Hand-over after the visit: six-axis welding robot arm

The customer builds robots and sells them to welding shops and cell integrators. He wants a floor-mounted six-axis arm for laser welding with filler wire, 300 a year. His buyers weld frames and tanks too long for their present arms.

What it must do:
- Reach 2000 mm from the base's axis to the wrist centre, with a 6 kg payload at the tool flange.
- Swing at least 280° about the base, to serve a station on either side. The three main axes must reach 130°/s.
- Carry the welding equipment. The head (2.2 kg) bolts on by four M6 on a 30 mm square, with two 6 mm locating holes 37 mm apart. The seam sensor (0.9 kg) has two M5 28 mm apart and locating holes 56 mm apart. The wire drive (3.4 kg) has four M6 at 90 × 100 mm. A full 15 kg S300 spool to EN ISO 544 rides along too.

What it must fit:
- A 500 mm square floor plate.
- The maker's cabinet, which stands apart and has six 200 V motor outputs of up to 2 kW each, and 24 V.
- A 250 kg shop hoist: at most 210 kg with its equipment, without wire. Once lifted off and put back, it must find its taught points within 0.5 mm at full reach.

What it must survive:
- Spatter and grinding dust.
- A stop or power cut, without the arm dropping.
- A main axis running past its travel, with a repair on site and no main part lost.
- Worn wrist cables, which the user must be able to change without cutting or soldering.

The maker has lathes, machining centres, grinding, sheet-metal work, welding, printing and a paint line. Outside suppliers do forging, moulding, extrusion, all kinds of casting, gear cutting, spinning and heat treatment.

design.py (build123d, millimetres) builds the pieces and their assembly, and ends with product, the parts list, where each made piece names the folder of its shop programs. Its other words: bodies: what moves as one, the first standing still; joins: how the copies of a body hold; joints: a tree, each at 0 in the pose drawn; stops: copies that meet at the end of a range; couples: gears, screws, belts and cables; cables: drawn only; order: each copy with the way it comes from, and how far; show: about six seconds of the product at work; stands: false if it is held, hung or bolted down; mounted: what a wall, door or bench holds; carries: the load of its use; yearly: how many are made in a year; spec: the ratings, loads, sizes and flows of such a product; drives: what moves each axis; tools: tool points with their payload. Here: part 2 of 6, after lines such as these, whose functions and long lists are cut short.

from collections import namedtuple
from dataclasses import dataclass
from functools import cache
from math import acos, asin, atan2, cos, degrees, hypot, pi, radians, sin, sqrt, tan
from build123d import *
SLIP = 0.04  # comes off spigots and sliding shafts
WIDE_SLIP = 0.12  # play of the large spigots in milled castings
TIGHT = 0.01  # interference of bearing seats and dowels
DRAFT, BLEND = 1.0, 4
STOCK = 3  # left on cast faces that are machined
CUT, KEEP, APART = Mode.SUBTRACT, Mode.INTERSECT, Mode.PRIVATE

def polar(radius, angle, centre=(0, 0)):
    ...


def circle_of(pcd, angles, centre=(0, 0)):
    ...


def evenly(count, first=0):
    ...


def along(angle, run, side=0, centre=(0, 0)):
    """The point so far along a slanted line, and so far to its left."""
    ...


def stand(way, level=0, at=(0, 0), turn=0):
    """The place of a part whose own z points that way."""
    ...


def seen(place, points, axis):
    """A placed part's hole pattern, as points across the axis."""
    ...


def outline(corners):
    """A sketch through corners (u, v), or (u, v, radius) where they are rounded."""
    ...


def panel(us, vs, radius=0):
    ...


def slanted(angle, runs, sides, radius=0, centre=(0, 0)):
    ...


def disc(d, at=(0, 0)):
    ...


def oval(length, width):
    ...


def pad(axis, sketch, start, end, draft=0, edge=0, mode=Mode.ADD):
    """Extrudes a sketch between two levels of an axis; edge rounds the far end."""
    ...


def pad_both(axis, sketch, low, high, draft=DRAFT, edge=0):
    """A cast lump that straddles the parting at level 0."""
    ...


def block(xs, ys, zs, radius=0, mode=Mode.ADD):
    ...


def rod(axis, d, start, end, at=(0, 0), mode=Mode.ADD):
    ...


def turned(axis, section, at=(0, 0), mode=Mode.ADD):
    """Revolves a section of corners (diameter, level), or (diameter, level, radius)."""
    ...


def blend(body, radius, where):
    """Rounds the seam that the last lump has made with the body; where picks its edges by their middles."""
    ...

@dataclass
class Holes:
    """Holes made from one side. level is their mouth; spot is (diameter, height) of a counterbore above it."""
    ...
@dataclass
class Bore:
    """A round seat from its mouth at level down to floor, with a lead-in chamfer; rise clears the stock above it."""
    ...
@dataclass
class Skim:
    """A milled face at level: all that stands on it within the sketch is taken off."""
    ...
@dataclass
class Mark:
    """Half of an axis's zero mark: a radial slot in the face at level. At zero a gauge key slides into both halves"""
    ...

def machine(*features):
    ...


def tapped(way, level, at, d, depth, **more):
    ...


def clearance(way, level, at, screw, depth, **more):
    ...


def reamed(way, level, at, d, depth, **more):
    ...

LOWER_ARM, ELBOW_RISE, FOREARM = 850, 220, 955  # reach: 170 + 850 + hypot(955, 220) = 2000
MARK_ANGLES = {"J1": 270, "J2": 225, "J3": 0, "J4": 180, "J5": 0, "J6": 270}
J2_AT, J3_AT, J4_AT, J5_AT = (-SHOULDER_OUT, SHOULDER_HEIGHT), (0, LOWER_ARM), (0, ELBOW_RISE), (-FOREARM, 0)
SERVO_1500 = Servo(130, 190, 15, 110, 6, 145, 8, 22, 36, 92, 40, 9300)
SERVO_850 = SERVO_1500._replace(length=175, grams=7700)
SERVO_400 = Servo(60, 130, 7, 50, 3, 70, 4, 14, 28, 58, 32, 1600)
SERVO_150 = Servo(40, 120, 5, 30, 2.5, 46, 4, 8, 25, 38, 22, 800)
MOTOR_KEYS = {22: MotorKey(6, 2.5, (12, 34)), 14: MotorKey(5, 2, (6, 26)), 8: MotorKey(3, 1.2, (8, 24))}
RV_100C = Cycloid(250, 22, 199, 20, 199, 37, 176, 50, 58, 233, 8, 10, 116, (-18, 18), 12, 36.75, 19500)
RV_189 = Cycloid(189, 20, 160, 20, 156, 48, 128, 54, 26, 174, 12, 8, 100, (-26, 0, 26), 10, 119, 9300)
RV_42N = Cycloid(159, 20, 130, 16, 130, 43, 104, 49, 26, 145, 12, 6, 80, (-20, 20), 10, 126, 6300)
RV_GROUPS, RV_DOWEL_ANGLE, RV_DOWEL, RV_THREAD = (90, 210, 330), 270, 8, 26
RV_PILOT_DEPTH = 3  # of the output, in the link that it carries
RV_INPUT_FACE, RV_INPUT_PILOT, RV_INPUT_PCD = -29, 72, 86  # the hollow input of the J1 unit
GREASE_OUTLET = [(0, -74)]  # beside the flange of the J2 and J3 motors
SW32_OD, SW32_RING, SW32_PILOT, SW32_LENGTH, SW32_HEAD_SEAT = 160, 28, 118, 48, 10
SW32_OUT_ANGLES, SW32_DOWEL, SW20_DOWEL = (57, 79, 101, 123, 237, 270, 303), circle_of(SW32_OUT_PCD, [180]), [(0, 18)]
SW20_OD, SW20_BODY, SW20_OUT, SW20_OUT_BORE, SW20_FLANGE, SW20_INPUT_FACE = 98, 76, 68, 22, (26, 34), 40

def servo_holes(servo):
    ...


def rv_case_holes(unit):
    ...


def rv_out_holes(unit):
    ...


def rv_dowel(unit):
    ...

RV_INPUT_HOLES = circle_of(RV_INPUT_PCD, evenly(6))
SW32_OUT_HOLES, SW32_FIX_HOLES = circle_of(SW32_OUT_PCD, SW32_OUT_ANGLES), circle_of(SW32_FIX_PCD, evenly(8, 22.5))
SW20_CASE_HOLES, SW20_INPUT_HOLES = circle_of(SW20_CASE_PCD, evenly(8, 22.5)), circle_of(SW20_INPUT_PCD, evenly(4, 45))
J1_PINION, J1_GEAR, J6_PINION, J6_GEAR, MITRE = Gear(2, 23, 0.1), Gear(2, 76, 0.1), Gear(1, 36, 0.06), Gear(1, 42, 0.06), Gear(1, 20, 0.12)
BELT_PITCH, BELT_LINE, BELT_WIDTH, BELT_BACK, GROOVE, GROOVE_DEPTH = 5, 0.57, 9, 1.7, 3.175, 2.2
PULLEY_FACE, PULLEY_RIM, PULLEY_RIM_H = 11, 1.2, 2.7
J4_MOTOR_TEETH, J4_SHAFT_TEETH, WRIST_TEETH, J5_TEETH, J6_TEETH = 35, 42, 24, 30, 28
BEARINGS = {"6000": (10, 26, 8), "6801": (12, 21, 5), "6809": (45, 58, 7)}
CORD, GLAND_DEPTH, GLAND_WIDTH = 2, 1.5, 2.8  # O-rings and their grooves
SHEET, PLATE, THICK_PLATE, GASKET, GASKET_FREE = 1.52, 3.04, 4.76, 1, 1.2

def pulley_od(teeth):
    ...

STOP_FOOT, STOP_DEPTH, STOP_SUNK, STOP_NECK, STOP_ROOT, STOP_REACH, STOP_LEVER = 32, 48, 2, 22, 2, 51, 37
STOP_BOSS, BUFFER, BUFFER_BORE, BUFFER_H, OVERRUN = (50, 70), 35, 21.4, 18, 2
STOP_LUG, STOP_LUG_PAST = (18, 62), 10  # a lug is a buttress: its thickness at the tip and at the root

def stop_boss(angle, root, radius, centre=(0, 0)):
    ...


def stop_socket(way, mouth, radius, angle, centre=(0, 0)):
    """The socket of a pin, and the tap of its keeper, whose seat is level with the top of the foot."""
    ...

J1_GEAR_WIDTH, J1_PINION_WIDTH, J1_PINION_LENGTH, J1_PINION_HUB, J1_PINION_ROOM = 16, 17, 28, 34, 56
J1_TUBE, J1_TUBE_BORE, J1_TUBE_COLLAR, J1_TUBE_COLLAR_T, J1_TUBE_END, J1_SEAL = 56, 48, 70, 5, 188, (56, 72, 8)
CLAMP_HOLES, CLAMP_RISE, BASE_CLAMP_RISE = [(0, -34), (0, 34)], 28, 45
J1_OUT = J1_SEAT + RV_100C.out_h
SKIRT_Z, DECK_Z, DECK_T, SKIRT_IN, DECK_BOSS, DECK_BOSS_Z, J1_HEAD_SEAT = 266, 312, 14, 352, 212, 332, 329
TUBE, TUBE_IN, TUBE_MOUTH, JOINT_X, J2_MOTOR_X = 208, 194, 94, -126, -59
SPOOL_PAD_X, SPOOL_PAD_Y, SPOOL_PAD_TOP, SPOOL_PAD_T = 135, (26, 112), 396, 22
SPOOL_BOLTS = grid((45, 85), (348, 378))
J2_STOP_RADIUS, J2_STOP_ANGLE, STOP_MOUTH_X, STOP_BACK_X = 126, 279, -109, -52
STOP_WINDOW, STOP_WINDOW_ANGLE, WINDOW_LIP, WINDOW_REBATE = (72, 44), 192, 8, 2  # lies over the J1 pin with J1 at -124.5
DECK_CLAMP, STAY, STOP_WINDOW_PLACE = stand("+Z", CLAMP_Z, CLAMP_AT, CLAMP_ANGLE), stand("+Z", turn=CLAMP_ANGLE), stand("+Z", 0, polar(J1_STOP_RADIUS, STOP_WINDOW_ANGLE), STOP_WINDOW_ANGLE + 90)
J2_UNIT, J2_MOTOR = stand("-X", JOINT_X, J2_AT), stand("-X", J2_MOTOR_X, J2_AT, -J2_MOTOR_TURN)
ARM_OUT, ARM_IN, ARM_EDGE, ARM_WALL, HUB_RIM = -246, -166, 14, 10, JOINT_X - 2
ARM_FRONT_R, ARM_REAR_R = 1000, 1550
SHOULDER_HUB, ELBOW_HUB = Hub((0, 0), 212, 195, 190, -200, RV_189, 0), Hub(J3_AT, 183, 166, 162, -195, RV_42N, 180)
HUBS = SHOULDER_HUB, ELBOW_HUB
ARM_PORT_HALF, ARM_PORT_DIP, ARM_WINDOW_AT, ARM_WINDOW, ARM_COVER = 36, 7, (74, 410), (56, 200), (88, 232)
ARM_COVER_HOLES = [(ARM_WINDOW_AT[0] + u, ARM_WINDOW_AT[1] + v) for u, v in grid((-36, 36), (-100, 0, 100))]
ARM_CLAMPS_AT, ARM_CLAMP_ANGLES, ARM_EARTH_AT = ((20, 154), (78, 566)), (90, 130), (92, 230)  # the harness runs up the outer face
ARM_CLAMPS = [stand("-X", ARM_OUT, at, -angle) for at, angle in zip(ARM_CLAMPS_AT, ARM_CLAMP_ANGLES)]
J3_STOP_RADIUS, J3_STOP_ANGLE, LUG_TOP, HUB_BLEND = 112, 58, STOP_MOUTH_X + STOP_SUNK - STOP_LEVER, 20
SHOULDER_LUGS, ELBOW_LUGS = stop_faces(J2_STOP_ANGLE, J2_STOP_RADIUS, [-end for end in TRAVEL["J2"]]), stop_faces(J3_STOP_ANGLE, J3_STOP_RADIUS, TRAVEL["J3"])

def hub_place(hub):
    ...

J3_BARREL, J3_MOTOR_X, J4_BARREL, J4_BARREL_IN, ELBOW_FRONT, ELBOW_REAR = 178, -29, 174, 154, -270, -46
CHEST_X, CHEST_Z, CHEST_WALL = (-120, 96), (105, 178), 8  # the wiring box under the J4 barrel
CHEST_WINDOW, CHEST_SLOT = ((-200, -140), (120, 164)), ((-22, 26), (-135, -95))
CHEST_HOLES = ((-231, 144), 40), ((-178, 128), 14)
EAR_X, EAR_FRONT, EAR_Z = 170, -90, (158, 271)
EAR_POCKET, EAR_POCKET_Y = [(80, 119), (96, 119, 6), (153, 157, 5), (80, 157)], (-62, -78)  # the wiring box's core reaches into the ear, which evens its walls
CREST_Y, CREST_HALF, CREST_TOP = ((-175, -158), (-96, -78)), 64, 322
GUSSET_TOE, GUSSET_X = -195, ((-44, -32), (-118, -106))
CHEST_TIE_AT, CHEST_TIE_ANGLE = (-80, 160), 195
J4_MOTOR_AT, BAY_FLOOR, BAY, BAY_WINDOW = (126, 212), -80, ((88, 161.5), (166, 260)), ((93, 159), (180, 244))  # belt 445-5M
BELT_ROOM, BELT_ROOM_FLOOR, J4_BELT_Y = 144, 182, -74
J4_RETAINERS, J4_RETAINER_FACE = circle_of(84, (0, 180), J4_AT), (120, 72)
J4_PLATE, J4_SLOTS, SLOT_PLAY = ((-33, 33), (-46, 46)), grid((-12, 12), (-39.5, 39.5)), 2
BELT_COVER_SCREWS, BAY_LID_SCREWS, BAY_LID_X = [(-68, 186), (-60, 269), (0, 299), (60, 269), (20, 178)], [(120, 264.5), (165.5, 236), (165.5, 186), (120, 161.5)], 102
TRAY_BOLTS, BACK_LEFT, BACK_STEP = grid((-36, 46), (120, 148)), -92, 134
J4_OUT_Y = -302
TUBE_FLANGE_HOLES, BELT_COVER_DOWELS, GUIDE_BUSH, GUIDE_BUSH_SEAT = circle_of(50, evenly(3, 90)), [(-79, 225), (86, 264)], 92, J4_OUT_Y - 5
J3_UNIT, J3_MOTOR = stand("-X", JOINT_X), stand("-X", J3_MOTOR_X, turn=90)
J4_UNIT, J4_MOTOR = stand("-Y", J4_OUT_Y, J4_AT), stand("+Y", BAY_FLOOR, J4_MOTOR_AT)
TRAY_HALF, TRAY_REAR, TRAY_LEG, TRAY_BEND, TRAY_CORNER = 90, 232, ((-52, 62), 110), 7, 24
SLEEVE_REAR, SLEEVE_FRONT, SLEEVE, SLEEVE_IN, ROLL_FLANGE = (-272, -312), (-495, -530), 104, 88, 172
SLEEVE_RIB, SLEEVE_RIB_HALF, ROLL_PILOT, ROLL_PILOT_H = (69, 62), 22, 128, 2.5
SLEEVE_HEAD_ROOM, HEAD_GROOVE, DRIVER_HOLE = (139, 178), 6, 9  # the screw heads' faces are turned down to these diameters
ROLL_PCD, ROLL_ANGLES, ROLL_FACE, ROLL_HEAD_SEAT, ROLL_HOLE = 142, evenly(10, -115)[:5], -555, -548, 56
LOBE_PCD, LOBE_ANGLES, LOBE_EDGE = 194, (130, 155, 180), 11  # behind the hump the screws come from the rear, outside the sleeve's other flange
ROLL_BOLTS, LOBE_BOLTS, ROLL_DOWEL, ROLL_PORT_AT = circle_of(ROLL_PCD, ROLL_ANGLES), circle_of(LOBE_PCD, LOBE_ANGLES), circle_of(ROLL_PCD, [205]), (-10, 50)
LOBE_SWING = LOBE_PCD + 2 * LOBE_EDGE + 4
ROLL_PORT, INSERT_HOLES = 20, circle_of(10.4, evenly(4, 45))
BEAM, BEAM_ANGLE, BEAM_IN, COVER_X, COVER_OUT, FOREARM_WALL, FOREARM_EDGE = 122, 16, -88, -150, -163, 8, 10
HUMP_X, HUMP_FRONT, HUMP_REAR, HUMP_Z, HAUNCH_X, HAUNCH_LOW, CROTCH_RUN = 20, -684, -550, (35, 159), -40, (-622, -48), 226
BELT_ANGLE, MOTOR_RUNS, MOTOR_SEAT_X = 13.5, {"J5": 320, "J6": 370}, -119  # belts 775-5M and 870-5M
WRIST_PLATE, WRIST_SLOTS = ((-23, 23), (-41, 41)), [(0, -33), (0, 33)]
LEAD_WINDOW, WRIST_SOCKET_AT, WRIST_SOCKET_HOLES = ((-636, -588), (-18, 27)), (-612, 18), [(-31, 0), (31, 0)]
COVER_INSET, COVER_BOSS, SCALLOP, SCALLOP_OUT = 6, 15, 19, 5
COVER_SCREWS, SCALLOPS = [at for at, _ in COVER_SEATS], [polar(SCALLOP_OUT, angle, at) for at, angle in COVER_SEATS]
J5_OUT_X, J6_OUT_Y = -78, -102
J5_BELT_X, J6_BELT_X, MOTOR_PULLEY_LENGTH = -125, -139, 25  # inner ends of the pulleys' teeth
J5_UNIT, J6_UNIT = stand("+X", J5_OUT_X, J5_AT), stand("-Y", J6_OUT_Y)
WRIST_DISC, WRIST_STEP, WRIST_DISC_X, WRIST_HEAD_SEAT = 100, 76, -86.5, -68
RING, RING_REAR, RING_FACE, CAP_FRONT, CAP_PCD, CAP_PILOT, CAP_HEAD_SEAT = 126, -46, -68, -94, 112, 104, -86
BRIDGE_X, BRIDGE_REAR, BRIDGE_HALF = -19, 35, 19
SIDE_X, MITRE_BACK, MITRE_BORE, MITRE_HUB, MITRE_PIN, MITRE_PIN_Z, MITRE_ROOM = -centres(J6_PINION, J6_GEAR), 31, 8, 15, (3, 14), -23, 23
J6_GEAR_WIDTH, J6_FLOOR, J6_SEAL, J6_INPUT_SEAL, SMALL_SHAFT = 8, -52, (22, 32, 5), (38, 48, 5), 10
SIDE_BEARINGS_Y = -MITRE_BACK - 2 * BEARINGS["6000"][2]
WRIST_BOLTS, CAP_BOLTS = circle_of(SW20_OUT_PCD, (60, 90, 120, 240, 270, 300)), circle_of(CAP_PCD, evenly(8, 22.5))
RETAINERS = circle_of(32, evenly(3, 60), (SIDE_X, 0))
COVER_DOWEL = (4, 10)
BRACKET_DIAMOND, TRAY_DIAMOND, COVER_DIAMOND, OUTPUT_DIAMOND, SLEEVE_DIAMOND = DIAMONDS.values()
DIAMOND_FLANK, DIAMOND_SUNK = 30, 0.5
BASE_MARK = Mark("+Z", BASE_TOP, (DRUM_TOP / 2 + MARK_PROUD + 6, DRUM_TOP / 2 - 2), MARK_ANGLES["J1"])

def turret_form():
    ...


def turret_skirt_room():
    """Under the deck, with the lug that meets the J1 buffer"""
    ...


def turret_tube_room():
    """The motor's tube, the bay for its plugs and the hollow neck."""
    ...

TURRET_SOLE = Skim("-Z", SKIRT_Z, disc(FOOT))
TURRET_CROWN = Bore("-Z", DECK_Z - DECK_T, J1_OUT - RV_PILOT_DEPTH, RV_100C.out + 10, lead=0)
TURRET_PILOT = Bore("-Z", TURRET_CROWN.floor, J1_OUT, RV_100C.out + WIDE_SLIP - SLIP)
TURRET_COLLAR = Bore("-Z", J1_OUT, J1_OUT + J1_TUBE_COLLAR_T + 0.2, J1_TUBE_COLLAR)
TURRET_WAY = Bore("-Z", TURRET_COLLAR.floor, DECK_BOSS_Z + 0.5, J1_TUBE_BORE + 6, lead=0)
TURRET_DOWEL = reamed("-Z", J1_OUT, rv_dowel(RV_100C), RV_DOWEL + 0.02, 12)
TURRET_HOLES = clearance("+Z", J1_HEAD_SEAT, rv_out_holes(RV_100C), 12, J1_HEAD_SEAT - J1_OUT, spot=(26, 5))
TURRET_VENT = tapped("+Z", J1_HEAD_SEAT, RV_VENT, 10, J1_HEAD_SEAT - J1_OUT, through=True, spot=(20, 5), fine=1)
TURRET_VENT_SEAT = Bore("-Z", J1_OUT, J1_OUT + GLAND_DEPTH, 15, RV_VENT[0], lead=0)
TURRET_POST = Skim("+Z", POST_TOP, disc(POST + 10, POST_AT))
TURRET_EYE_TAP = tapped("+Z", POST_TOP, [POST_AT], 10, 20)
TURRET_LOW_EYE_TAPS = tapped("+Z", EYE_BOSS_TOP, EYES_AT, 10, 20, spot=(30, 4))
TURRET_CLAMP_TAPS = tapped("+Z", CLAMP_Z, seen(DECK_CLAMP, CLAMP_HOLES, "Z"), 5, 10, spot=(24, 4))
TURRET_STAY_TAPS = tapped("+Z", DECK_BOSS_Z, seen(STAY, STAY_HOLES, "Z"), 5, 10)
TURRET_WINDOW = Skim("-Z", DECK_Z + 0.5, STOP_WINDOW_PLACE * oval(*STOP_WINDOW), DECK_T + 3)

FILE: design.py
TURRET_REBATE = Skim("-Z", DECK_Z - WINDOW_LIP, STOP_WINDOW_PLACE * oval(*[size + 2 * WINDOW_REBATE for size in STOP_WINDOW]), DECK_T)
TURRET_JOINT = Skim("-X", JOINT_X, disc(TUBE + 4, J2_AT))
TURRET_J2_PILOT = Bore("-X", JOINT_X, JOINT_X + RV_189.pilot_h + 1, RV_189.pilot, J2_AT, lead=1)
TURRET_J2_TAPS = tapped("-X", JOINT_X, seen(J2_UNIT, rv_case_holes(RV_189), "X"), 8, 17)
TURRET_MOTOR_FACE = Skim("+X", J2_MOTOR_X, disc(168, J2_AT))
TURRET_MOTOR = Bore("+X", J2_MOTOR_X, J2_MOTOR_X - 15, SERVO_1500.pilot, J2_AT, lead=2.8)
TURRET_MOTOR_TAPS = tapped("+X", J2_MOTOR_X, seen(J2_MOTOR, servo_holes(SERVO_1500), "X"), 8, 12)
TURRET_OUTLET = tapped("+X", J2_MOTOR_X, seen(J2_MOTOR, GREASE_OUTLET, "X"), 10, 10, fine=1)
TURRET_OUTLET_WAY = Holes("-X", TURRET_J2_PILOT.floor, TURRET_OUTLET.at, 8, J2_MOTOR_X - TURRET_J2_PILOT.floor - 10)
TURRET_SPOOL_FACE = Skim("+X", SPOOL_PAD_X, panel((SPOOL_PAD_Y[0] - 12, SPOOL_PAD_Y[1] + 12), (DECK_Z + 10, SPOOL_PAD_TOP + 12), 10))
TURRET_SPOOL_TAPS = tapped("+X", SPOOL_PAD_X, SPOOL_BOLTS, 8, 12)
TURRET_STOP, TURRET_KEEPER = stop_socket("-X", STOP_MOUTH_X, J2_STOP_RADIUS, J2_STOP_ANGLE, J2_AT)
TURRET_MARKS = Mark("-Z", SKIRT_Z, BASE_MARK.radii, MARK_ANGLES["J1"]), Mark("-X", JOINT_X, (TUBE / 2 + 6, TUBE / 2 - 3), MARK_ANGLES["J2"], J2_AT)


@cache
def make_turret():
    with BuildPart() as turret:
        add(turret_form())
        add([turret_skirt_room(), turret_tube_room()], mode=CUT)
        machine(TURRET_SOLE, TURRET_CROWN, TURRET_PILOT, TURRET_COLLAR, TURRET_WAY, TURRET_DOWEL, TURRET_HOLES, TURRET_VENT, TURRET_VENT_SEAT, TURRET_POST, TURRET_EYE_TAP, TURRET_CLAMP_TAPS,
                TURRET_JOINT, TURRET_J2_PILOT, TURRET_J2_TAPS, TURRET_MOTOR_FACE, TURRET_MOTOR, TURRET_MOTOR_TAPS, TURRET_OUTLET, TURRET_OUTLET_WAY,
                TURRET_SPOOL_FACE, TURRET_SPOOL_TAPS, TURRET_LOW_EYE_TAPS, TURRET_STAY_TAPS, TURRET_WINDOW, TURRET_REBATE, TURRET_STOP, TURRET_KEEPER, *TURRET_MARKS)
    return turret.part


def arm_profile(inset=0):
    """The bowed side view: a hollow arc in front and a full one behind, both tangent to the hubs."""
    low, high = (hub.od / 2 - 1 for hub in HUBS)

    def flank(radius, side):
        a, b = radius + side * low, radius + side * high
        z = (a * a - b * b + LOWER_ARM**2) / (2 * LOWER_ARM)
        centre = Vector(-sqrt(a * a - z * z), z)
        return [Vector(hub.at) + (centre - Vector(hub.at)).normalized() * side * (r - inset) for hub, r in zip(HUBS, (low, high))]

    front, rear = flank(ARM_FRONT_R, 1), flank(ARM_REAR_R, -1)
    with BuildSketch() as profile:
        with BuildLine():
            RadiusArc(rear[0], rear[1], inset - ARM_REAR_R)
            ThreePointArc(rear[1], (0, LOWER_ARM + high - inset), front[1])
            RadiusArc(front[1], front[0], ARM_FRONT_R + inset)
            ThreePointArc(front[0], (0, inset - low), rear[0])
        make_face()
    return profile.sketch


@cache
def lower_arm_form():
    low, root = ARM_OUT - STOCK, SHOULDER_HUB.od - 6
    lost = (LUG_TOP - BUFFER_H / 2 - low) * tan(radians(DRAFT))  # what the draft takes off a lug where the buffer meets it
    with BuildPart() as blend:
        turned("X", [(root - 4, ARM_IN - 1), (root + 3 * HUB_BLEND, ARM_IN - 1), (root + 2, ARM_IN, HUB_BLEND), (root, HUB_RIM - 4), (root - 4, HUB_RIM - 4)])
        pad("X", outline([(0, 0), *[polar(SHOULDER_HUB.od, angle + 8 * side) for angle, side in SHOULDER_LUGS]]), low, HUB_RIM, mode=KEEP)
    with BuildPart() as form:
        pad("X", arm_profile(), low, ARM_IN, DRAFT, edge=ARM_EDGE)
        add(blend.part)
        for hub, radius, lugs in zip(HUBS, (J2_STOP_RADIUS, J3_STOP_RADIUS), (SHOULDER_LUGS, ELBOW_LUGS)):
            for angle, side in lugs:
                foot, tip, face = radius / 2, radius + STOP_LUG_PAST, -side * lost
                buttress = outline([(foot, face), (tip, face, 6), (tip, side * STOP_LUG[0], 10), (foot, side * STOP_LUG[1])])
                pad("X", Pos(*hub.at) * Rot(0, 0, angle) * buttress, low, LUG_TOP, DRAFT, edge=3)
            floor, rim = JOINT_X - hub.unit.out_h + RV_PILOT_DEPTH, hub.od - 2 * (HUB_RIM - low) * tan(radians(DRAFT))
            turned("X", [(0, low), (hub.od, low), (rim, HUB_RIM), (0, HUB_RIM)], hub.at)
            turned("X", [(0, floor), (hub.cup - 2, floor, 5), (hub.cup, HUB_RIM), (0, HUB_RIM)], hub.at, CUT)
    return form.part


@cache
def lower_arm_room():
    """The box section, and the ports and window by which its core is held and emptied"""
    low, skin = ARM_OUT - STOCK, ARM_OUT + ARM_WALL
    with BuildSketch() as cavity:
        add(arm_profile(ARM_WALL + 1))
        for hub in HUBS:
            add(disc(hub.od, hub.at), mode=CUT)
        fillet(cavity.vertices(), 10)
    with BuildPart() as room:
        pad("X", cavity.sketch, skin, ARM_IN - ARM_WALL, edge=6)
        for hub, toward in zip(HUBS, (1, -1)):
            floor, island = hub.head_seat + 2, hub.unit.out_pcd + 24
            turned("X", [(0, low), (hub.recess, low), (hub.recess - 3, floor, 6), (island + 4, floor), (island, floor - 4), (0, floor - 4)], hub.at)
            ends = sorted(hub.at[1] + toward * reach for reach in (hub.recess / 2 - 20, hub.od / 2 + 20))
            block((skin, floor + ARM_PORT_DIP), (-ARM_PORT_HALF + 12, ARM_PORT_HALF + 12), ends, 5)
        pad("X", Pos(*ARM_WINDOW_AT) * panel(*[(-size / 2, size / 2) for size in ARM_WINDOW], 20), low, skin + 1)
    return room.part


ARM_FACE = Skim("-X", ARM_OUT, panel((-400, 400), (-200, LOWER_ARM + 200)))
ARM_HEAD_SEATS = [Skim("-X", hub.head_seat, disc(hub.unit.out_pcd + 30, hub.at)) for hub in HUBS]
ARM_HOLES = [clearance("-X", hub.head_seat, seen(hub_place(hub), rv_out_holes(hub.unit), "X"), 10, JOINT_X - hub.unit.out_h - hub.head_seat) for hub in HUBS]
ARM_PLUGS = [tapped("-X", hub.head_seat, [hub.at], 10, holes.depth + RV_PILOT_DEPTH, through=True, fine=1) for hub, holes in zip(HUBS, ARM_HOLES)]
ARM_COVER_TAPS = tapped("-X", ARM_OUT, ARM_COVER_HOLES, 5, ARM_WALL, through=True)
ARM_PILOTS = [Bore("+X", JOINT_X - hub.unit.out_h + RV_PILOT_DEPTH, JOINT_X - hub.unit.out_h, hub.unit.out, hub.at) for hub in HUBS]
ARM_DOWELS = [reamed("+X", pilot.floor, seen(hub_place(hub), rv_dowel(hub.unit), "X"), RV_DOWEL + 0.02, 11) for hub, pilot in zip(HUBS, ARM_PILOTS)]
ARM_MARKS = [Mark("+X", HUB_RIM, (hub.od / 2 + 4, hub.cup / 2 - 1), MARK_ANGLES[joint], hub.at) for hub, joint in zip(HUBS, ("J2", "J3"))]
ARM_CLAMP_TAPS = tapped("-X", ARM_OUT, [at for place in ARM_CLAMPS for at in seen(place, CLAMP_HOLES, "X")], 5, ARM_WALL, through=True)
ARM_EARTH_TAP = tapped("-X", ARM_OUT, [ARM_EARTH_AT], 6, ARM_WALL, through=True)


@cache
def make_lower_arm():
    with BuildPart() as arm:
        add(lower_arm_form())
        add(lower_arm_room(), mode=CUT)
        machine(ARM_FACE, *ARM_HEAD_SEATS, *ARM_HOLES, *ARM_PLUGS, ARM_COVER_TAPS, *ARM_PILOTS, *ARM_DOWELS, *ARM_MARKS, ARM_CLAMP_TAPS, ARM_EARTH_TAP)
    return arm.part


@cache
def elbow_form():
    front, rear = ELBOW_FRONT - STOCK, ELBOW_REAR + 2
    with BuildPart() as ear:
        pad("X", panel((EAR_FRONT, rear + 4), (CHEST_Z[0] + 2, EAR_Z[1]), 6), 0, EAR_X, DRAFT)
        pad("Y", outline([(0, CHEST_Z[0]), (CHEST_X[1] - 4, CHEST_Z[0]), (EAR_X, EAR_Z[0] - 2, 8), (EAR_X, EAR_Z[1] - 3, 8), (EAR_X - 20, EAR_Z[1] - 2.6), (EAR_X - 20, EAR_Z[1] + 5), (0, EAR_Z[1] + 5)]), -100, 0, mode=KEEP)
    with BuildPart() as crest:
        for ys in CREST_Y:
            pad_both("X", panel(ys, (ELBOW_RISE, CREST_TOP), 4), -CREST_HALF, CREST_HALF, edge=2)
    with BuildPart() as form:
        turned("Y", [(0, front), (J4_BARREL, front), (J4_BARREL, rear), (80, rear + 7), (0, rear + 7)], J4_AT)
        add(crest.part)
        blend(form, BLEND, lambda at: at.Z > ELBOW_RISE)
        pad_both("X", panel((ELBOW_FRONT + 1, rear + 3), CHEST_Z, 8), *CHEST_X, edge=4)
        add(ear.part)
        blend(form, BLEND, lambda at: at.Y < BAY_FLOOR and at.Z > CHEST_Z[1])
        turned("X", [(0, J3_MOTOR_X + STOCK), (J3_BARREL, J3_MOTOR_X + STOCK), (J3_BARREL - 4, JOINT_X - STOCK), (0, JOINT_X - STOCK)])
        pad("X", outline([(-80, 20), (-104, CHEST_Z[0] + 4), (ELBOW_REAR - 6, CHEST_Z[0] + 4), (ELBOW_REAR - 6, CHEST_Z[0] - 5), (30, 78)]), GUSSET_X[1][0], GUSSET_X[0][1])
        for xs in GUSSET_X:
            pad("X", outline([(GUSSET_TOE, CHEST_Z[0] + 4), (-60, CHEST_Z[0] + 4), (-60, -58)]), *xs)
        pad("X", stop_boss(J3_STOP_ANGLE, J3_BARREL / 2 - 24, J3_STOP_RADIUS), STOP_BACK_X, STOP_MOUTH_X, DRAFT)
    return form.part


def belt_room(grow=0):
    """Outline of the J4 belt's room, from the drive shaft to the motor's bay."""
    with BuildSketch() as room:
        add(disc(BELT_ROOM + 2 * grow, J4_AT))
        add(panel((-200, 200), (0, BELT_ROOM_FLOOR - grow)), mode=CUT)
        add(panel((0, BAY[0][0] + 20), (BELT_ROOM_FLOOR - grow, BAY[1][1] - STOCK + grow)))
    return room.sketch


def retainer_face(inset=0):
    return Pos(*J4_AT) * panel(*[(inset - side / 2, side / 2 - inset) for side in J4_RETAINER_FACE], 30 - inset)


@cache
def elbow_room():
    """Inside of the J4 barrel, of the wiring box and of the belt's room"""
    wall = J4_OUT_Y + SW32_LENGTH + 20
    with BuildPart() as room:
        block((CHEST_X[0] + CHEST_WALL, CHEST_X[1] - CHEST_WALL), (ELBOW_FRONT + 12, ELBOW_REAR - 16), (CHEST_Z[0] + CHEST_WALL + 1, CHEST_Z[1] - CHEST_WALL - 1), 6)
        pad("Y", outline(EAR_POCKET), *EAR_POCKET_Y, edge=3)
        rod("Y", J4_BARREL - 20, ELBOW_FRONT, wall, J4_AT, CUT)
        pad("X", panel(*CHEST_WINDOW, 10), CHEST_X[0], CHEST_X[0] + 20)
        pad("Z", panel(*CHEST_SLOT, 10), CHEST_Z[0] - 1, CHEST_Z[0] + 20)
        pad("Y", belt_room(), BAY_FLOOR, ELBOW_REAR + 10)
        pad("Y", retainer_face(1), BAY_FLOOR, BAY_FLOOR + 2, mode=CUT)
        seat, back = SW32_PILOT - 2 * STOCK, BAY_FLOOR - 13
        turned("Y", [(0, ELBOW_FRONT - 9), (seat, ELBOW_FRONT - 9), (seat, wall - 23), (62, wall - 23), (62, wall), (J4_BARREL_IN, wall, 8), (J4_BARREL_IN, back, 8),
                     (48, back), (48, BAY_FLOOR + 4), (0, BAY_FLOOR + 4)], J4_AT)
        pad("Y", panel(*[(a + STOCK, b - STOCK) for a, b in BAY], 8), BAY_FLOOR + STOCK, ELBOW_REAR + 10)
    return room.part


@cache
def elbow_j3_room():
    """The grease chamber between the J3 motor and its reducer"""
    seat, step, pilot = JOINT_X + RV_42N.pilot_h - 2, J3_MOTOR_X - 14, SERVO_850.pilot - 2 * STOCK
    with BuildPart() as room:
        turned("X", [(0, JOINT_X - STOCK), (RV_42N.pilot - 2 * STOCK, JOINT_X - STOCK), (RV_42N.pilot - 2 * STOCK, seat + 12), (152, seat + 22, 8), (152, step - 16, 8), (pilot, step),
                     (pilot, J3_MOTOR_X + STOCK), (0, J3_MOTOR_X + STOCK)])
    return room.part


ELBOW_JOINT = Skim("-X", JOINT_X, disc(J3_BARREL + 4))
ELBOW_J3_PILOT = Bore("-X", JOINT_X, JOINT_X + RV_42N.pilot_h + 1, RV_42N.pilot, lead=1)
ELBOW_J3_TAPS = tapped("-X", JOINT_X, seen(J3_UNIT, rv_case_holes(RV_42N), "X"), 6, 12)
ELBOW_MOTOR_FACE = Skim("+X", J3_MOTOR_X, disc(J3_BARREL + 2))
ELBOW_MOTOR = Bore("+X", J3_MOTOR_X, J3_MOTOR_X - 17, SERVO_850.pilot, lead=2.8)
ELBOW_MOTOR_TAPS = tapped("+X", J3_MOTOR_X, seen(J3_MOTOR, servo_holes(SERVO_850), "X"), 8, 12)
ELBOW_CABLE_HOLES = [Holes("+X", CHEST_X[1], [at], d, CHEST_WALL + 1, through=True) for at, d in CHEST_HOLES]
ELBOW_OUTLET = tapped("+X", J3_MOTOR_X, GREASE_OUTLET, 10, 10, fine=1, runout=26)  # drilled on into the grease chamber
ELBOW_TIE_TAP = tapped("-X", CHEST_X[0], [CHEST_TIE_AT], 5, CHEST_WALL, through=True)
ELBOW_NOSE = Skim("-Y", ELBOW_FRONT, disc(J4_BARREL + 30, J4_AT))
ELBOW_J4_PILOT = Bore("-Y", ELBOW_FRONT, J4_OUT_Y + SW32_LENGTH, SW32_PILOT, J4_AT, lead=1)
ELBOW_J4_TAPS = tapped("-Y", ELBOW_J4_PILOT.floor, seen(J4_UNIT, SW32_FIX_HOLES, "Y"), 6, 14)
ELBOW_BACK = [Skim("+Y", ELBOW_REAR, panel((left, 2 * EAR_X), (low, 2 * CREST_TOP), 31.5)) for left, low in ((BACK_LEFT, BACK_STEP), (TRAY_LEG[0][0] - 2, CHEST_Z[0] - 1))]
ELBOW_BAY = Skim("+Y", BAY_FLOOR, panel(*BAY, 7), 40)
ELBOW_WINDOW = Skim("+Y", EAR_FRONT - 1, panel(*BAY_WINDOW, 7), 20)
ELBOW_BEARING_FACE = Skim("+Y", BAY_FLOOR, retainer_face(), 3)
ELBOW_RETAINER_TAPS = tapped("+Y", BAY_FLOOR, J4_RETAINERS, 4, 8.5, runout=2)
ELBOW_BEARING = Bore("+Y", BAY_FLOOR, BAY_FLOOR - BEARINGS["6809"][2], BEARINGS["6809"][1] - TIGHT, J4_AT)
ELBOW_SHAFT_WAY = Bore("+Y", ELBOW_BEARING.floor, BAY_FLOOR - 14, 54, J4_AT, lead=0)
ELBOW_PLATE_TAPS = tapped("+Y", BAY_FLOOR, [(J4_MOTOR_AT[0] + u, J4_MOTOR_AT[1] + v) for u, v in J4_SLOTS], 4, 9, through=True)
ELBOW_COVER_TAPS = tapped("+Y", ELBOW_REAR, BELT_COVER_SCREWS + BAY_LID_SCREWS, 4, 8.5)
ELBOW_TRAY_TAPS = tapped("+Y", ELBOW_REAR, TRAY_BOLTS, 6, 16, through=True)
ELBOW_COVER_DOWELS = [reamed("+Y", ELBOW_REAR, [at], d - TIGHT, 6) for at, d in zip(BELT_COVER_DOWELS, (COVER_DOWEL[0], COVER_DIAMOND.shank))]
ELBOW_STOP, ELBOW_KEEPER = stop_socket("-X", STOP_MOUTH_X, J3_STOP_RADIUS, J3_STOP_ANGLE)
ELBOW_MARKS = Mark("-X", JOINT_X, (J3_BARREL / 2 + 4, J3_BARREL / 2 - 4), MARK_ANGLES["J3"]), Mark("-Y", ELBOW_FRONT, (J4_BARREL / 2 + 6, J4_BARREL / 2 - 3), MARK_ANGLES["J4"], J4_AT)


@cache
def make_elbow_casing():
    with BuildPart() as casing:
        add(elbow_form())
        add([elbow_room(), elbow_j3_room()], mode=CUT)
        machine(ELBOW_JOINT, ELBOW_J3_PILOT, ELBOW_J3_TAPS, ELBOW_MOTOR_FACE, ELBOW_MOTOR, ELBOW_MOTOR_TAPS, *ELBOW_CABLE_HOLES, ELBOW_NOSE, ELBOW_J4_PILOT, ELBOW_J4_TAPS,
                *ELBOW_BACK, ELBOW_BAY, ELBOW_WINDOW, ELBOW_BEARING, ELBOW_SHAFT_WAY, ELBOW_PLATE_TAPS, ELBOW_COVER_TAPS, ELBOW_TRAY_TAPS,
                ELBOW_BEARING_FACE, ELBOW_RETAINER_TAPS, ELBOW_OUTLET, ELBOW_TIE_TAP, *ELBOW_COVER_DOWELS, ELBOW_STOP, ELBOW_KEEPER, *ELBOW_MARKS)
    return casing.part


def roll_lobe():
    """Widens the flanges of sleeve and forearm for the three rear screws"""
    root = ROLL_FLANGE / 2 - LOBE_EDGE - 2
    with BuildSketch() as lobe:
        add(outline([(0, 0), polar(root, LOBE_ANGLES[0] - 35), *LOBE_BOLTS, polar(root, LOBE_ANGLES[-1] + 35)]))
        offset(amount=LOBE_EDGE)
    return lobe.sketch


@cache
def sleeve_form():
    (rear, rear_face), (front_face, front) = SLEEVE_REAR, SLEEVE_FRONT
    with BuildSketch() as beyond:
        add(disc(LOBE_SWING + 2))
        add([disc(ROLL_FLANGE), roll_lobe()], mode=CUT)
    with BuildPart() as form:
        turned("Y", [(0, rear + 4), (SW32_OD - 8, rear + 4), (J4_BARREL + 4, rear + 2), (J4_BARREL + 4, rear_face - 1.5), (SLEEVE_HEAD_ROOM[0] - 3, rear_face - 5), (SLEEVE, rear_face - 9, 10),
                     (SLEEVE, front_face + 12, 10), (LOBE_SWING, front_face + 1.5), (LOBE_SWING, front - 7), (0, front - 7)])
        pad("Y", beyond.sketch, front - 8, front_face + 12, mode=CUT)
        pad("X", outline([(front - 6, 0), (front - 4, 100), (front - 8, 100), (front - 8, -100), (front - 4, -100)]), -LOBE_SWING, LOBE_SWING, mode=CUT)  # draft on the front face
        rib = outline([(-SLEEVE_RIB[0], rear_face), (SLEEVE_RIB[0], rear_face), (SLEEVE_RIB[1], front_face), (-SLEEVE_RIB[1], front_face)])
        for side in (1, -1):
            half = pad("Z", rib, 0, side * SLEEVE_RIB_HALF, 3, mode=APART)
            add(half.fillet(10, half.faces().sort_by(Axis.Z)[-1 if side > 0 else 0].edges().sort_by(SortBy.LENGTH)[-2:]))
    return form.part


@cache
def sleeve_room():
    """The bore flares at the front, where the wrist's cables leave it"""
    rear, front, cup = SLEEVE_REAR[0], SLEEVE_FRONT[1], SW32_OD - 2 * STOCK
    with BuildPart() as room:
        turned("Y", [(0, rear + 4), (cup, rear + 4), (cup, J4_OUT_Y + STOCK), (SLEEVE_IN, J4_OUT_Y + STOCK, 3), (SLEEVE_IN, SLEEVE_FRONT[0] + 4, 20), (ROLL_PILOT - 8, front + 12, 20),
                     (ROLL_PILOT - 8, front - 7), (0, front - 7)])
    return room.part


SLEEVE_CUP = Bore("+Y", SLEEVE_REAR[0], J4_OUT_Y, SW32_OD, lead=1, rise=6)
SLEEVE_BUSH_SEAT = Bore("+Y", J4_OUT_Y, GUIDE_BUSH_SEAT, GUIDE_BUSH)
SLEEVE_REAR_HOLES = clearance("+Y", J4_OUT_Y, SW32_OUT_HOLES, 5, J4_OUT_Y - SLEEVE_REAR[1])
SLEEVE_REAR_DOWEL = reamed("+Y", J4_OUT_Y, SW32_DOWEL, SLEEVE_DIAMOND.shank - TIGHT, SLEEVE_DIAMOND.shank_l + DIAMOND_SUNK)

SLEEVE_FRONT_HOLES = clearance("-Y", SLEEVE_FRONT[1], LOBE_BOLTS, 6, SLEEVE_FRONT[0] - SLEEVE_FRONT[1])
SLEEVE_FRONT_TAPS = tapped("-Y", SLEEVE_FRONT[1], ROLL_BOLTS, 6, 20)
SLEEVE_DRIVER_HOLES = Holes("-Y", SLEEVE_FRONT[1], SW32_OUT_HOLES, DRIVER_HOLE, SLEEVE_FRONT[0] - SLEEVE_FRONT[1] + 10, through=True)  # the rear screws and their driver pass here
SLEEVE_MARK = Mark("+Y", SLEEVE_REAR[0], (J4_BARREL / 2 + 6, SW32_OD / 2 - 1), MARK_ANGLES["J4"])
SLEEVE_DOWEL = reamed("-Y", SLEEVE_FRONT[1], ROLL_DOWEL, 6 - TIGHT, 12)


@cache
def make_forearm_sleeve():
    (rear, rear_face), (front_face, front) = SLEEVE_REAR, SLEEVE_FRONT
    spigot, nose = ROLL_PILOT - WIDE_SLIP, front - ROLL_PILOT_H
    with BuildPart() as sleeve:
        add(sleeve_form())
        add(sleeve_room(), mode=CUT)
        turned("Y", [(0, rear), (J4_BARREL - 2, rear), (J4_BARREL, rear - 1), (J4_BARREL, rear_face), (SLEEVE_HEAD_ROOM[0], rear_face), (SLEEVE_HEAD_ROOM[0], rear_face - HEAD_GROOVE),
                     (SLEEVE_HEAD_ROOM[1], rear_face - HEAD_GROOVE), (SLEEVE_HEAD_ROOM[1], front_face),
                     (LOBE_SWING, front_face), (LOBE_SWING, front), (spigot, front), (spigot, nose + 0.5), (spigot - 1, nose), (0, nose)], mode=KEEP)
        machine(SLEEVE_CUP, SLEEVE_BUSH_SEAT, SLEEVE_REAR_HOLES, SLEEVE_REAR_DOWEL, SLEEVE_FRONT_HOLES, SLEEVE_FRONT_TAPS, SLEEVE_DRIVER_HOLES, SLEEVE_DOWEL, SLEEVE_MARK)
    return sleeve.part


def forearm_profile(inset=0):
    """The side view: a round end at the wrist, a rising beam, the hump, and the haunch down to the roll flange."""
    half = BEAM / 2
    knee = (HUMP_Z[1] - half * cos(radians(BEAM_ANGLE))) / sin(radians(BEAM_ANGLE))
    on_beam = lambda run, side: along(BEAM_ANGLE, run, side, J5_AT)
    with BuildSketch() as profile:
        add(outline([on_beam(0, half), (*on_beam(knee, half), 200), (HUMP_REAR, HUMP_Z[1], 22), (HUMP_REAR, HAUNCH_LOW[1], 22), (*HAUNCH_LOW, 40), (*on_beam(CROTCH_RUN, -half), 20), on_beam(0, -half)]))
        with BuildLine():
            ThreePointArc(on_beam(0, half), on_beam(-half, 0), on_beam(0, -half))
            Line(on_beam(0, -half), on_beam(0, half))
        make_face()
        if inset:
            offset(amount=-inset)
    return profile.sketch


@cache
def forearm_body():
    with BuildPart() as body:
        pad("X", forearm_profile(), COVER_X - STOCK, HUMP_X, DRAFT)
        pad("X", panel((-1200, HUMP_FRONT + 2), (-300, 300)), HUMP_X + 1, BEAM_IN, DRAFT, edge=24, mode=CUT)
        pad("X", panel((-900, -400), (-300, HUMP_Z[0] + 1)), HUMP_X + 1, HAUNCH_X, DRAFT, edge=11, mode=CUT)
        fillet([edge for edge in body.edges() if edge.bounding_box().min.X > COVER_X and is_outer_corner(body.part, edge)], FOREARM_EDGE)
    return body.part


def is_outer_corner(solid, edge):
    middle = edge @ 0.5
    a, b = (face.normal_at(middle) for face in solid.faces() if any(edge.is_same(own) for own in face.edges()))
    return a.dot(b) < 0.9 and not solid.is_inside(middle + (a - b).normalized() * 0.5)


@cache
def forearm_form():
    with BuildPart() as form:
        add(forearm_body())
        turned("Y", [(0, SLEEVE_FRONT[1] + STOCK), (ROLL_FLANGE, SLEEVE_FRONT[1] + STOCK), (ROLL_FLANGE, ROLL_FACE, 4), (0, ROLL_FACE)])
        blend(form, BLEND, lambda at: abs(at.Y - ROLL_FACE) < 0.1)
        pad("Y", roll_lobe(), SLEEVE_FRONT[1] + STOCK, ROLL_FACE + 1)
    return form.part


def cover_room():
    """The belts' room inside the rim, clear of the screw bosses."""
    with BuildSketch() as room:
        add(forearm_profile(FOREARM_WALL + 1))
        for at in COVER_SCREWS:
            add(disc(COVER_BOSS, at), mode=CUT)
    return room.sketch


def motor_seat(grow=0):
    runs = MOTOR_RUNS["J5"] + WRIST_PLATE[0][0] + 1 - grow, MOTOR_RUNS["J6"] + WRIST_PLATE[0][1] - 1 + grow
    return slanted(BELT_ANGLE, runs, (WRIST_PLATE[1][0] - grow, WRIST_PLATE[1][1] + grow), 8 + grow, J5_AT)


@cache
def forearm_room():
    """The belts' room, the hollow of the beam, and the motors' room in the hump with a window for their leads"""
    low, floor, inner = COVER_X - STOCK, MOTOR_SEAT_X + 2, forearm_profile(FOREARM_WALL + 2)
    with BuildPart() as motors:
        pad("X", inner, floor + FOREARM_WALL, HUMP_X - FOREARM_WALL + 1, edge=5)
        block((-200, 50), (-1100, HUMP_FRONT + FOREARM_WALL + 2), (-100, 200), mode=CUT)
        block((HAUNCH_X - FOREARM_WALL, 50), (-800, -500), (-100, HUMP_Z[0] + FOREARM_WALL - 1), mode=CUT)
    with BuildPart() as room:
        pad("X", cover_room(), low, floor)
        pad("X", motor_seat(), floor, MOTOR_SEAT_X - STOCK, mode=CUT)
        pad("X", slanted(BEAM_ANGLE, (64, 262), (14 - BEAM / 2, BEAM / 2 - 14), 12, J5_AT), floor - 1, BEAM_IN - FOREARM_WALL, 2, edge=5)
        seat = J5_OUT_X - SW20_FLANGE[0] - STOCK
        rod("X", SW20_OD - 4, floor - 1, seat, J5_AT)
        rod("X", SW20_BODY - 2 * STOCK, seat - 1, BEAM_IN, J5_AT)
        pad("X", slanted(BELT_ANGLE, (MOTOR_RUNS["J5"] - 25, MOTOR_RUNS["J6"] + 25), (-27, 27), 4, J5_AT), MOTOR_SEAT_X - STOCK - 1, floor + FOREARM_WALL + 1)
        pad("X", panel(*LEAD_WINDOW, 5), floor - 1, floor + FOREARM_WALL + 1)
        add(motors.part)
    return room.part


WRIST_MOTORS = {joint: stand("-X", MOTOR_SEAT_X, along(BELT_ANGLE, run, 0, J5_AT), -BELT_ANGLE) for joint, run in MOTOR_RUNS.items()}
WRIST_SOCKET = stand("-X", MOTOR_SEAT_X + 2, WRIST_SOCKET_AT)
FOREARM_RIM = Skim("-X", COVER_X, panel((-1100, -500), (-150, 250)))
FOREARM_COVER_TAPS = tapped("-X", COVER_X, COVER_SCREWS, 4, 9)
FOREARM_MOTOR_SEAT = Skim("-X", MOTOR_SEAT_X, motor_seat(1), 6)
FOREARM_PLATE_TAPS = tapped("-X", MOTOR_SEAT_X, [at for place in WRIST_MOTORS.values() for at in seen(place, WRIST_SLOTS, "X")], 4, FOREARM_WALL + 2, through=True)
FOREARM_J5_SEAT = Bore("-X", MOTOR_SEAT_X + 2, J5_OUT_X - SW20_FLANGE[0], SW20_OD + 2, J5_AT, lead=0)
FOREARM_J5_PILOT = Bore("-X", FOREARM_J5_SEAT.floor, BEAM_IN + 0.5, SW20_BODY, J5_AT)
FOREARM_J5_TAPS = tapped("-X", FOREARM_J5_SEAT.floor, seen(J5_UNIT, SW20_CASE_HOLES, "X"), 4, BEAM_IN - FOREARM_J5_SEAT.floor, through=True)
FOREARM_BACK = Skim("+Y", SLEEVE_FRONT[1], disc(LOBE_SWING))
FOREARM_PILOT = Bore("+Y", SLEEVE_FRONT[1], SLEEVE_FRONT[1] - ROLL_PILOT_H - 0.5, ROLL_PILOT)
FOREARM_WAY = Bore("+Y", FOREARM_PILOT.floor, ROLL_FACE - 0.5, ROLL_HOLE, lead=0)
FOREARM_PORT = Holes("+Y", FOREARM_PILOT.floor, [ROLL_PORT_AT], ROLL_PORT, 30, through=True)
FOREARM_HOLES = clearance("-Y", ROLL_HEAD_SEAT, ROLL_BOLTS, 6, SLEEVE_FRONT[1] - ROLL_HEAD_SEAT, spot=(11, ROLL_HEAD_SEAT - ROLL_FACE + 1))
FOREARM_BLIND_TAPS = tapped("+Y", SLEEVE_FRONT[1], LOBE_BOLTS, 6, 17)
FOREARM_SOCKET_TAPS = tapped("-X", MOTOR_SEAT_X + 2, seen(WRIST_SOCKET, WRIST_SOCKET_HOLES, "X"), 4, FOREARM_WALL, through=True)
FOREARM_MARK = Mark("+X", BEAM_IN, (WRIST_DISC / 2 + 9, WRIST_DISC / 2), MARK_ANGLES["J5"], J5_AT)
FOREARM_DOWEL = reamed("+Y", SLEEVE_FRONT[1], ROLL_DOWEL, 6.02, 11)


@cache
def make_forearm():
    with BuildPart() as forearm:
        add(forearm_form())
        add(forearm_room(), mode=CUT)
        machine(FOREARM_RIM, FOREARM_COVER_TAPS, FOREARM_MOTOR_SEAT, FOREARM_PLATE_TAPS, FOREARM_J5_SEAT, FOREARM_J5_PILOT, FOREARM_J5_TAPS,
                FOREARM_BACK, FOREARM_PILOT, FOREARM_WAY, FOREARM_PORT, FOREARM_HOLES, FOREARM_BLIND_TAPS, FOREARM_DOWEL, FOREARM_SOCKET_TAPS, FOREARM_MARK)
    return forearm.part


COVER_JOINT, COVER_WALL, COVER_HEAD_SEAT = COVER_X - GASKET, 5, -158
COVER_PANEL, COVER_PANEL_DEPTH = ((10, 240), (-25, 25)), 1  # the sunk field along the beam


@cache
def forearm_cover_form():
    with BuildPart() as form:
        pad("X", forearm_profile(), COVER_JOINT + 2, COVER_OUT, 2, edge=5)
        pad("X", slanted(BEAM_ANGLE, *COVER_PANEL, 8, J5_AT), COVER_OUT, COVER_OUT + COVER_PANEL_DEPTH, 45, mode=CUT)
    return form.part


@cache
def forearm_cover_room():
    with BuildPart() as room:
        pad("X", cover_room(), COVER_JOINT + 2, COVER_OUT + COVER_WALL, 2)
    return room.part


COVER_FACE = Skim("+X", COVER_JOINT, FOREARM_RIM.sketch)
COVER_HOLES = clearance("-X", COVER_HEAD_SEAT, COVER_SCREWS, 4, COVER_JOINT - COVER_HEAD_SEAT)
COVER_SCALLOPS = [Skim("-X", COVER_HEAD_SEAT, disc(SCALLOP, at)) for at in SCALLOPS]


@cache
def make_forearm_cover():
    with BuildPart() as cover:
        add(forearm_cover_form())
        add(forearm_cover_room(), mode=CUT)
        machine(COVER_FACE, *COVER_SCALLOPS, COVER_HOLES)
    return cover.part


@cache
def wrist_housing_form():
    """A disc on J5, a bridge for the side shaft, and the ring of J6; the wrist's centre stays open."""
    with BuildPart() as form:
        turned("X", [(0, WRIST_DISC_X - 4), (WRIST_DISC, WRIST_DISC_X - 4), (WRIST_DISC, WRIST_DISC_X + 9, 2), (WRIST_STEP + 2, WRIST_DISC_X + 12, 2), (WRIST_STEP, WRIST_HEAD_SEAT + 1, 2), (0, WRIST_HEAD_SEAT + 5)])
        turned("Y", [(0, RING_FACE - 4), (RING, RING_FACE - 4), (RING, RING_REAR - 14, 5), (RING - 22, RING_REAR, 5), (0, RING_REAR + 7)])
        turned("Y", [(0, RING_FACE + 2), (52, RING_FACE + 2), (52, RING_REAR + 8, 4), (0, RING_REAR + 12)], (SIDE_X, 0))
        pad_both("Z", panel((WRIST_HEAD_SEAT - 4, BRIDGE_X), (RING_REAR - 8, BRIDGE_REAR), 7), -BRIDGE_HALF, BRIDGE_HALF, 2, edge=4)
        pad_both("Z", panel((J5_OUT_X - 2, -54), (RING_FACE + 2, -24), 7), -30, 30, 2, edge=4)
        for axis, face in (("X", RING_FACE), ("Y", WRIST_DISC_X)):
            pad(axis, outline([(face - 9, -RING), (face - 0.5, -RING), (face - 3.5, 0), (face - 0.5, RING), (face - 9, RING)]), -RING, RING, mode=CUT)
    return form.part


WRIST_FACE = Skim("-X", WRIST_DISC_X, disc(WRIST_DISC + 10))
WRIST_SKIRT = Bore("-X", WRIST_DISC_X, J5_OUT_X - 2, SW20_BODY + 3, lead=0)
WRIST_PILOT = Bore("-X", WRIST_SKIRT.floor, J5_OUT_X, SW20_OUT)
WRIST_CROSS_SEAT = Bore("-X", J5_OUT_X, SIDE_X - MITRE_BACK, BEARINGS["6000"][1] - TIGHT)
WRIST_CROSS_ROOM = Holes("-X", WRIST_CROSS_SEAT.floor, [(0, 0)], MITRE_ROOM, MITRE_BACK + 6)
WRIST_HOLES = clearance("+X", WRIST_HEAD_SEAT, WRIST_BOLTS, 4, WRIST_HEAD_SEAT - J5_OUT_X, spot=(8, 6))
WRIST_RING_FACE = Skim("-Y", RING_FACE, disc(RING + 10))
WRIST_CAP_PILOT = Bore("-Y", RING_FACE, RING_FACE + 3, CAP_PILOT)
WRIST_CHAMBER = Bore("-Y", WRIST_CAP_PILOT.floor, J6_FLOOR, SW20_OD, lead=0)
WRIST_PINION_ROOM = Bore("-Y", RING_FACE, SIDE_BEARINGS_Y, 42, (SIDE_X, 0), lead=0)
WRIST_SEAL = Bore("-Y", J6_FLOOR, J6_FLOOR + J6_SEAL[2], J6_SEAL[1])
WRIST_WAY = Holes("-Y", WRIST_SEAL.floor, [(0, 0)], 25, 9, through=True)
WRIST_SIDE_SEAT = Bore("-Y", SIDE_BEARINGS_Y, -MITRE_BACK, BEARINGS["6000"][1] - TIGHT, (SIDE_X, 0), lead=0.3)
WRIST_SIDE_ROOM = Holes("-Y", -MITRE_BACK, [(SIDE_X, 0)], MITRE_ROOM, MITRE_BACK - 3)
WRIST_RETAINER_TAPS = tapped("-Y", SIDE_BEARINGS_Y, RETAINERS, 4, 8.5, runout=2)
WRIST_CAP_TAPS = tapped("-Y", RING_FACE, CAP_BOLTS, 4, 8.2)
WRIST_DOWEL = reamed("-X", J5_OUT_X, SW20_DOWEL, 4 - TIGHT, 6)
WRIST_MARK = Mark("-X", WRIST_DISC_X, (WRIST_DISC / 2 + 6, WRIST_DISC / 2 - 4), MARK_ANGLES["J5"])
# Grease goes in under the mitre gears, along a drilling past the side shaft's bearings, and out under the spur gears; a third is blown out again, as room for it to warm in
WRIST_INLET = tapped("-Z", -BRIDGE_HALF, [(SIDE_X, 0)], 8, 10, through=True, fine=1)
WRIST_LINK = Holes("-Y", SIDE_BEARINGS_Y, circle_of(35, [150], (SIDE_X, 0)), 4.5, 42)
WRIST_OUTLET_SEAT = Bore("-Z", -RING / 2, 5 - RING / 2, 11, (0, J6_FLOOR - 7), lead=0, rise=1)  # a spot face, for the drill to start square
WRIST_OUTLET = tapped("-Z", WRIST_OUTLET_SEAT.floor, [WRIST_OUTLET_SEAT.at], 8, 10, through=True, fine=1)


@cache
def make_wrist_housing():
    with BuildPart() as housing:
        add(wrist_housing_form())
        machine(WRIST_FACE, WRIST_SKIRT, WRIST_PILOT, WRIST_CROSS_SEAT, WRIST_CROSS_ROOM, WRIST_HOLES, WRIST_RING_FACE, WRIST_CAP_PILOT, WRIST_CHAMBER, WRIST_PINION_ROOM,
                WRIST_SEAL, WRIST_WAY, WRIST_SIDE_SEAT, WRIST_SIDE_ROOM, WRIST_RETAINER_TAPS, WRIST_CAP_TAPS, WRIST_DOWEL, WRIST_MARK, WRIST_INLET, WRIST_LINK, WRIST_OUTLET_SEAT, WRIST_OUTLET)
    return housing.part


# ---------------------------------------------------------------- gears, pulleys and shafts


def tip_d(gear):
    return gear.module * (gear.teeth + 2)


def cut_teeth(gear, start, end):
    """Involute teeth of 20 degrees, one of them on the x axis."""
    pitch = gear.module * gear.teeth / 2
    base, tip, root = pitch * cos(radians(20)), pitch + gear.module + 0.1, pitch - 1.25 * gear.module
    involute = lambda r: degrees(tan(acos(min(base / r, 1))) - acos(min(base / r, 1)))
    flank = lambda r, side: polar(r, side * (90 / gear.teeth + degrees(gear.backlash / 2 / pitch) - involute(pitch) + involute(r)))
    foot = max(base, root)
    with BuildSketch() as gap:
        with BuildLine():
            for side in (1, -1):
                ThreePointArc(flank(foot, side), flank((foot + tip) / 2, side), flank(tip, side))
                if foot > root:
                    Line(flank(root, side), flank(foot, side))
            for r in (root, tip):
                ThreePointArc(flank(r, 1), (r, 0), flank(r, -1))
        make_face()
    slot = pad("Z", gap.sketch, start, end, mode=APART)
    add([Rot(0, 0, angle) * slot for angle in evenly(gear.teeth, 180 / gear.teeth)], mode=CUT)


def keyway_reach(d, proud):
    return d / 2 + proud + 0.2


def keyed_bore(d, key, proud, start, end):
    rod("Z", d, start, end, mode=CUT)
    block((0, keyway_reach(d, proud)), (-key / 2, key / 2), (start, end), mode=CUT)


def lead_in(d, level, inward, size=0.5):
    """The chamfer at the mouth of a bore."""
    turned("Z", [(0, level), (d + 2 * size, level), (d, level + inward * size), (0, level + inward * size)], mode=CUT)


def ring_groove(root, level, width):
    turned("Z", [(root, level), (root + 6, level), (root + 6, level + width), (root, level + width)], mode=CUT)


@cache
def make_j1_pinion():
    hub = J1_PINION_LENGTH - J1_PINION_WIDTH
    with BuildPart() as pinion:
        rod("Z", J1_PINION_HUB, 0, hub)
        rod("Z", tip_d(J1_PINION), hub, J1_PINION_LENGTH)
        keyed_bore(SERVO_1500.shaft, *MOTOR_KEYS[SERVO_1500.shaft][:2], 0, J1_PINION_LENGTH)
        lead_in(SERVO_1500.shaft, 0, 1)
        cut_teeth(J1_PINION, hub, J1_PINION_LENGTH)
    return pinion.part


J1_GEAR_HOLES = clearance("-Z", 6.5, RV_INPUT_HOLES, 6, J1_GEAR_WIDTH - 6.5, spot=(11, 6.5))


@cache
def make_j1_centre_gear():
    with BuildPart() as gear:
        rod("Z", tip_d(J1_GEAR), 0, J1_GEAR_WIDTH)
        rod("Z", RV_INPUT_PILOT, 0, J1_GEAR_WIDTH, mode=CUT)
        lead_in(RV_INPUT_PILOT, J1_GEAR_WIDTH, -1)
        machine(J1_GEAR_HOLES)
        cut_teeth(J1_GEAR, 0, J1_GEAR_WIDTH)
    return gear.part


J1_TUBE_LENGTH = J1_OUT - J1_TUBE_END
J1_TUBE_OUTSIDE = [(J1_TUBE - 3, -J1_TUBE_LENGTH), (J1_TUBE, 4 - J1_TUBE_LENGTH), (J1_TUBE, -15), (RV_100C.bore - 2 * SLIP, -13), (RV_100C.bore - 2 * SLIP, 0), (J1_TUBE_COLLAR - 0.3, 0),
                   (J1_TUBE_COLLAR - 0.3, J1_TUBE_COLLAR_T - 0.5), (J1_TUBE_COLLAR - 1.3, J1_TUBE_COLLAR_T)]
J1_TUBE_ROOT, J1_TUBE_GROOVE, J1_TUBE_GROOVE_Z = RV_100C.bore - 2 * GLAND_DEPTH, 2.65, -7


@cache
def make_j1_cable_tube():
    """Its O-ring shuts the grease in, and turns the tube with the J1 output."""
    with BuildPart() as tube:
        turned("Z", [*J1_TUBE_OUTSIDE, (J1_TUBE_BORE, J1_TUBE_COLLAR_T), (J1_TUBE_BORE, -J1_TUBE_LENGTH)])
        ring_groove(J1_TUBE_ROOT, J1_TUBE_GROOVE_Z - J1_TUBE_GROOVE / 2, J1_TUBE_GROOVE)
        lead_in(J1_TUBE_BORE, J1_TUBE_COLLAR_T, -1, 2)
        lead_in(J1_TUBE_BORE, -J1_TUBE_LENGTH, 1, 1)
    return tube.part


STOP_OUTSIDE = [(STOP_FOOT - 2, -STOP_DEPTH), (STOP_FOOT - SLIP, 1 - STOP_DEPTH), (STOP_FOOT - SLIP, 0), (STOP_NECK + 2 * STOP_ROOT, 0), (STOP_NECK, STOP_ROOT), (STOP_NECK, STOP_REACH - 1),
                (STOP_NECK - 2, STOP_REACH)]


@cache
def make_stop_pin():
    """The top of its foot is z = 0."""
    with BuildPart() as pin:
        solid_of(STOP_OUTSIDE)
    return pin.part


RIM_BACK = PULLEY_FACE + PULLEY_RIM


def pulley_blank(count, hub=(), length=RIM_BACK):
    """Outside of a pulley from the free end of its teeth. Each has one rim; the two of a belt face each other."""
    od, rim = pulley_od(count), round(pulley_od(count) + 2 * PULLEY_RIM_H)
    return [(od, 0), (od, PULLEY_FACE), (rim, PULLEY_FACE), (rim, RIM_BACK), *([(hub, RIM_BACK), (hub, length - 0.5), (hub - 1, length)] if hub else [])]


def solid_of(outside):
    turned("Z", [(0, outside[0][1]), *outside, (0, outside[-1][1])])


def cut_grooves(count):
    with BuildSketch() as grooves:
        with PolarLocations(pulley_od(count) / 2, count):
            SlotOverall(2 * GROOVE_DEPTH, GROOVE)
    pad("Z", grooves.sketch, 0, PULLEY_FACE, mode=CUT)


MotorPulley = namedtuple("MotorPulley", "teeth bore hub length screw")
J4_PULLEY, WRIST_PULLEY = MotorPulley(J4_MOTOR_TEETH, SERVO_400.shaft, 30, 23, 6), MotorPulley(WRIST_TEETH, SERVO_150.shaft, 22, MOTOR_PULLEY_LENGTH, 5)
PULLEY_SCREW_Z = 16


def pulley_tap(size):
    return tapped("+X", size.hub / 2, [(0, PULLEY_SCREW_Z)], 4, (size.hub - size.bore) / 2, through=True)
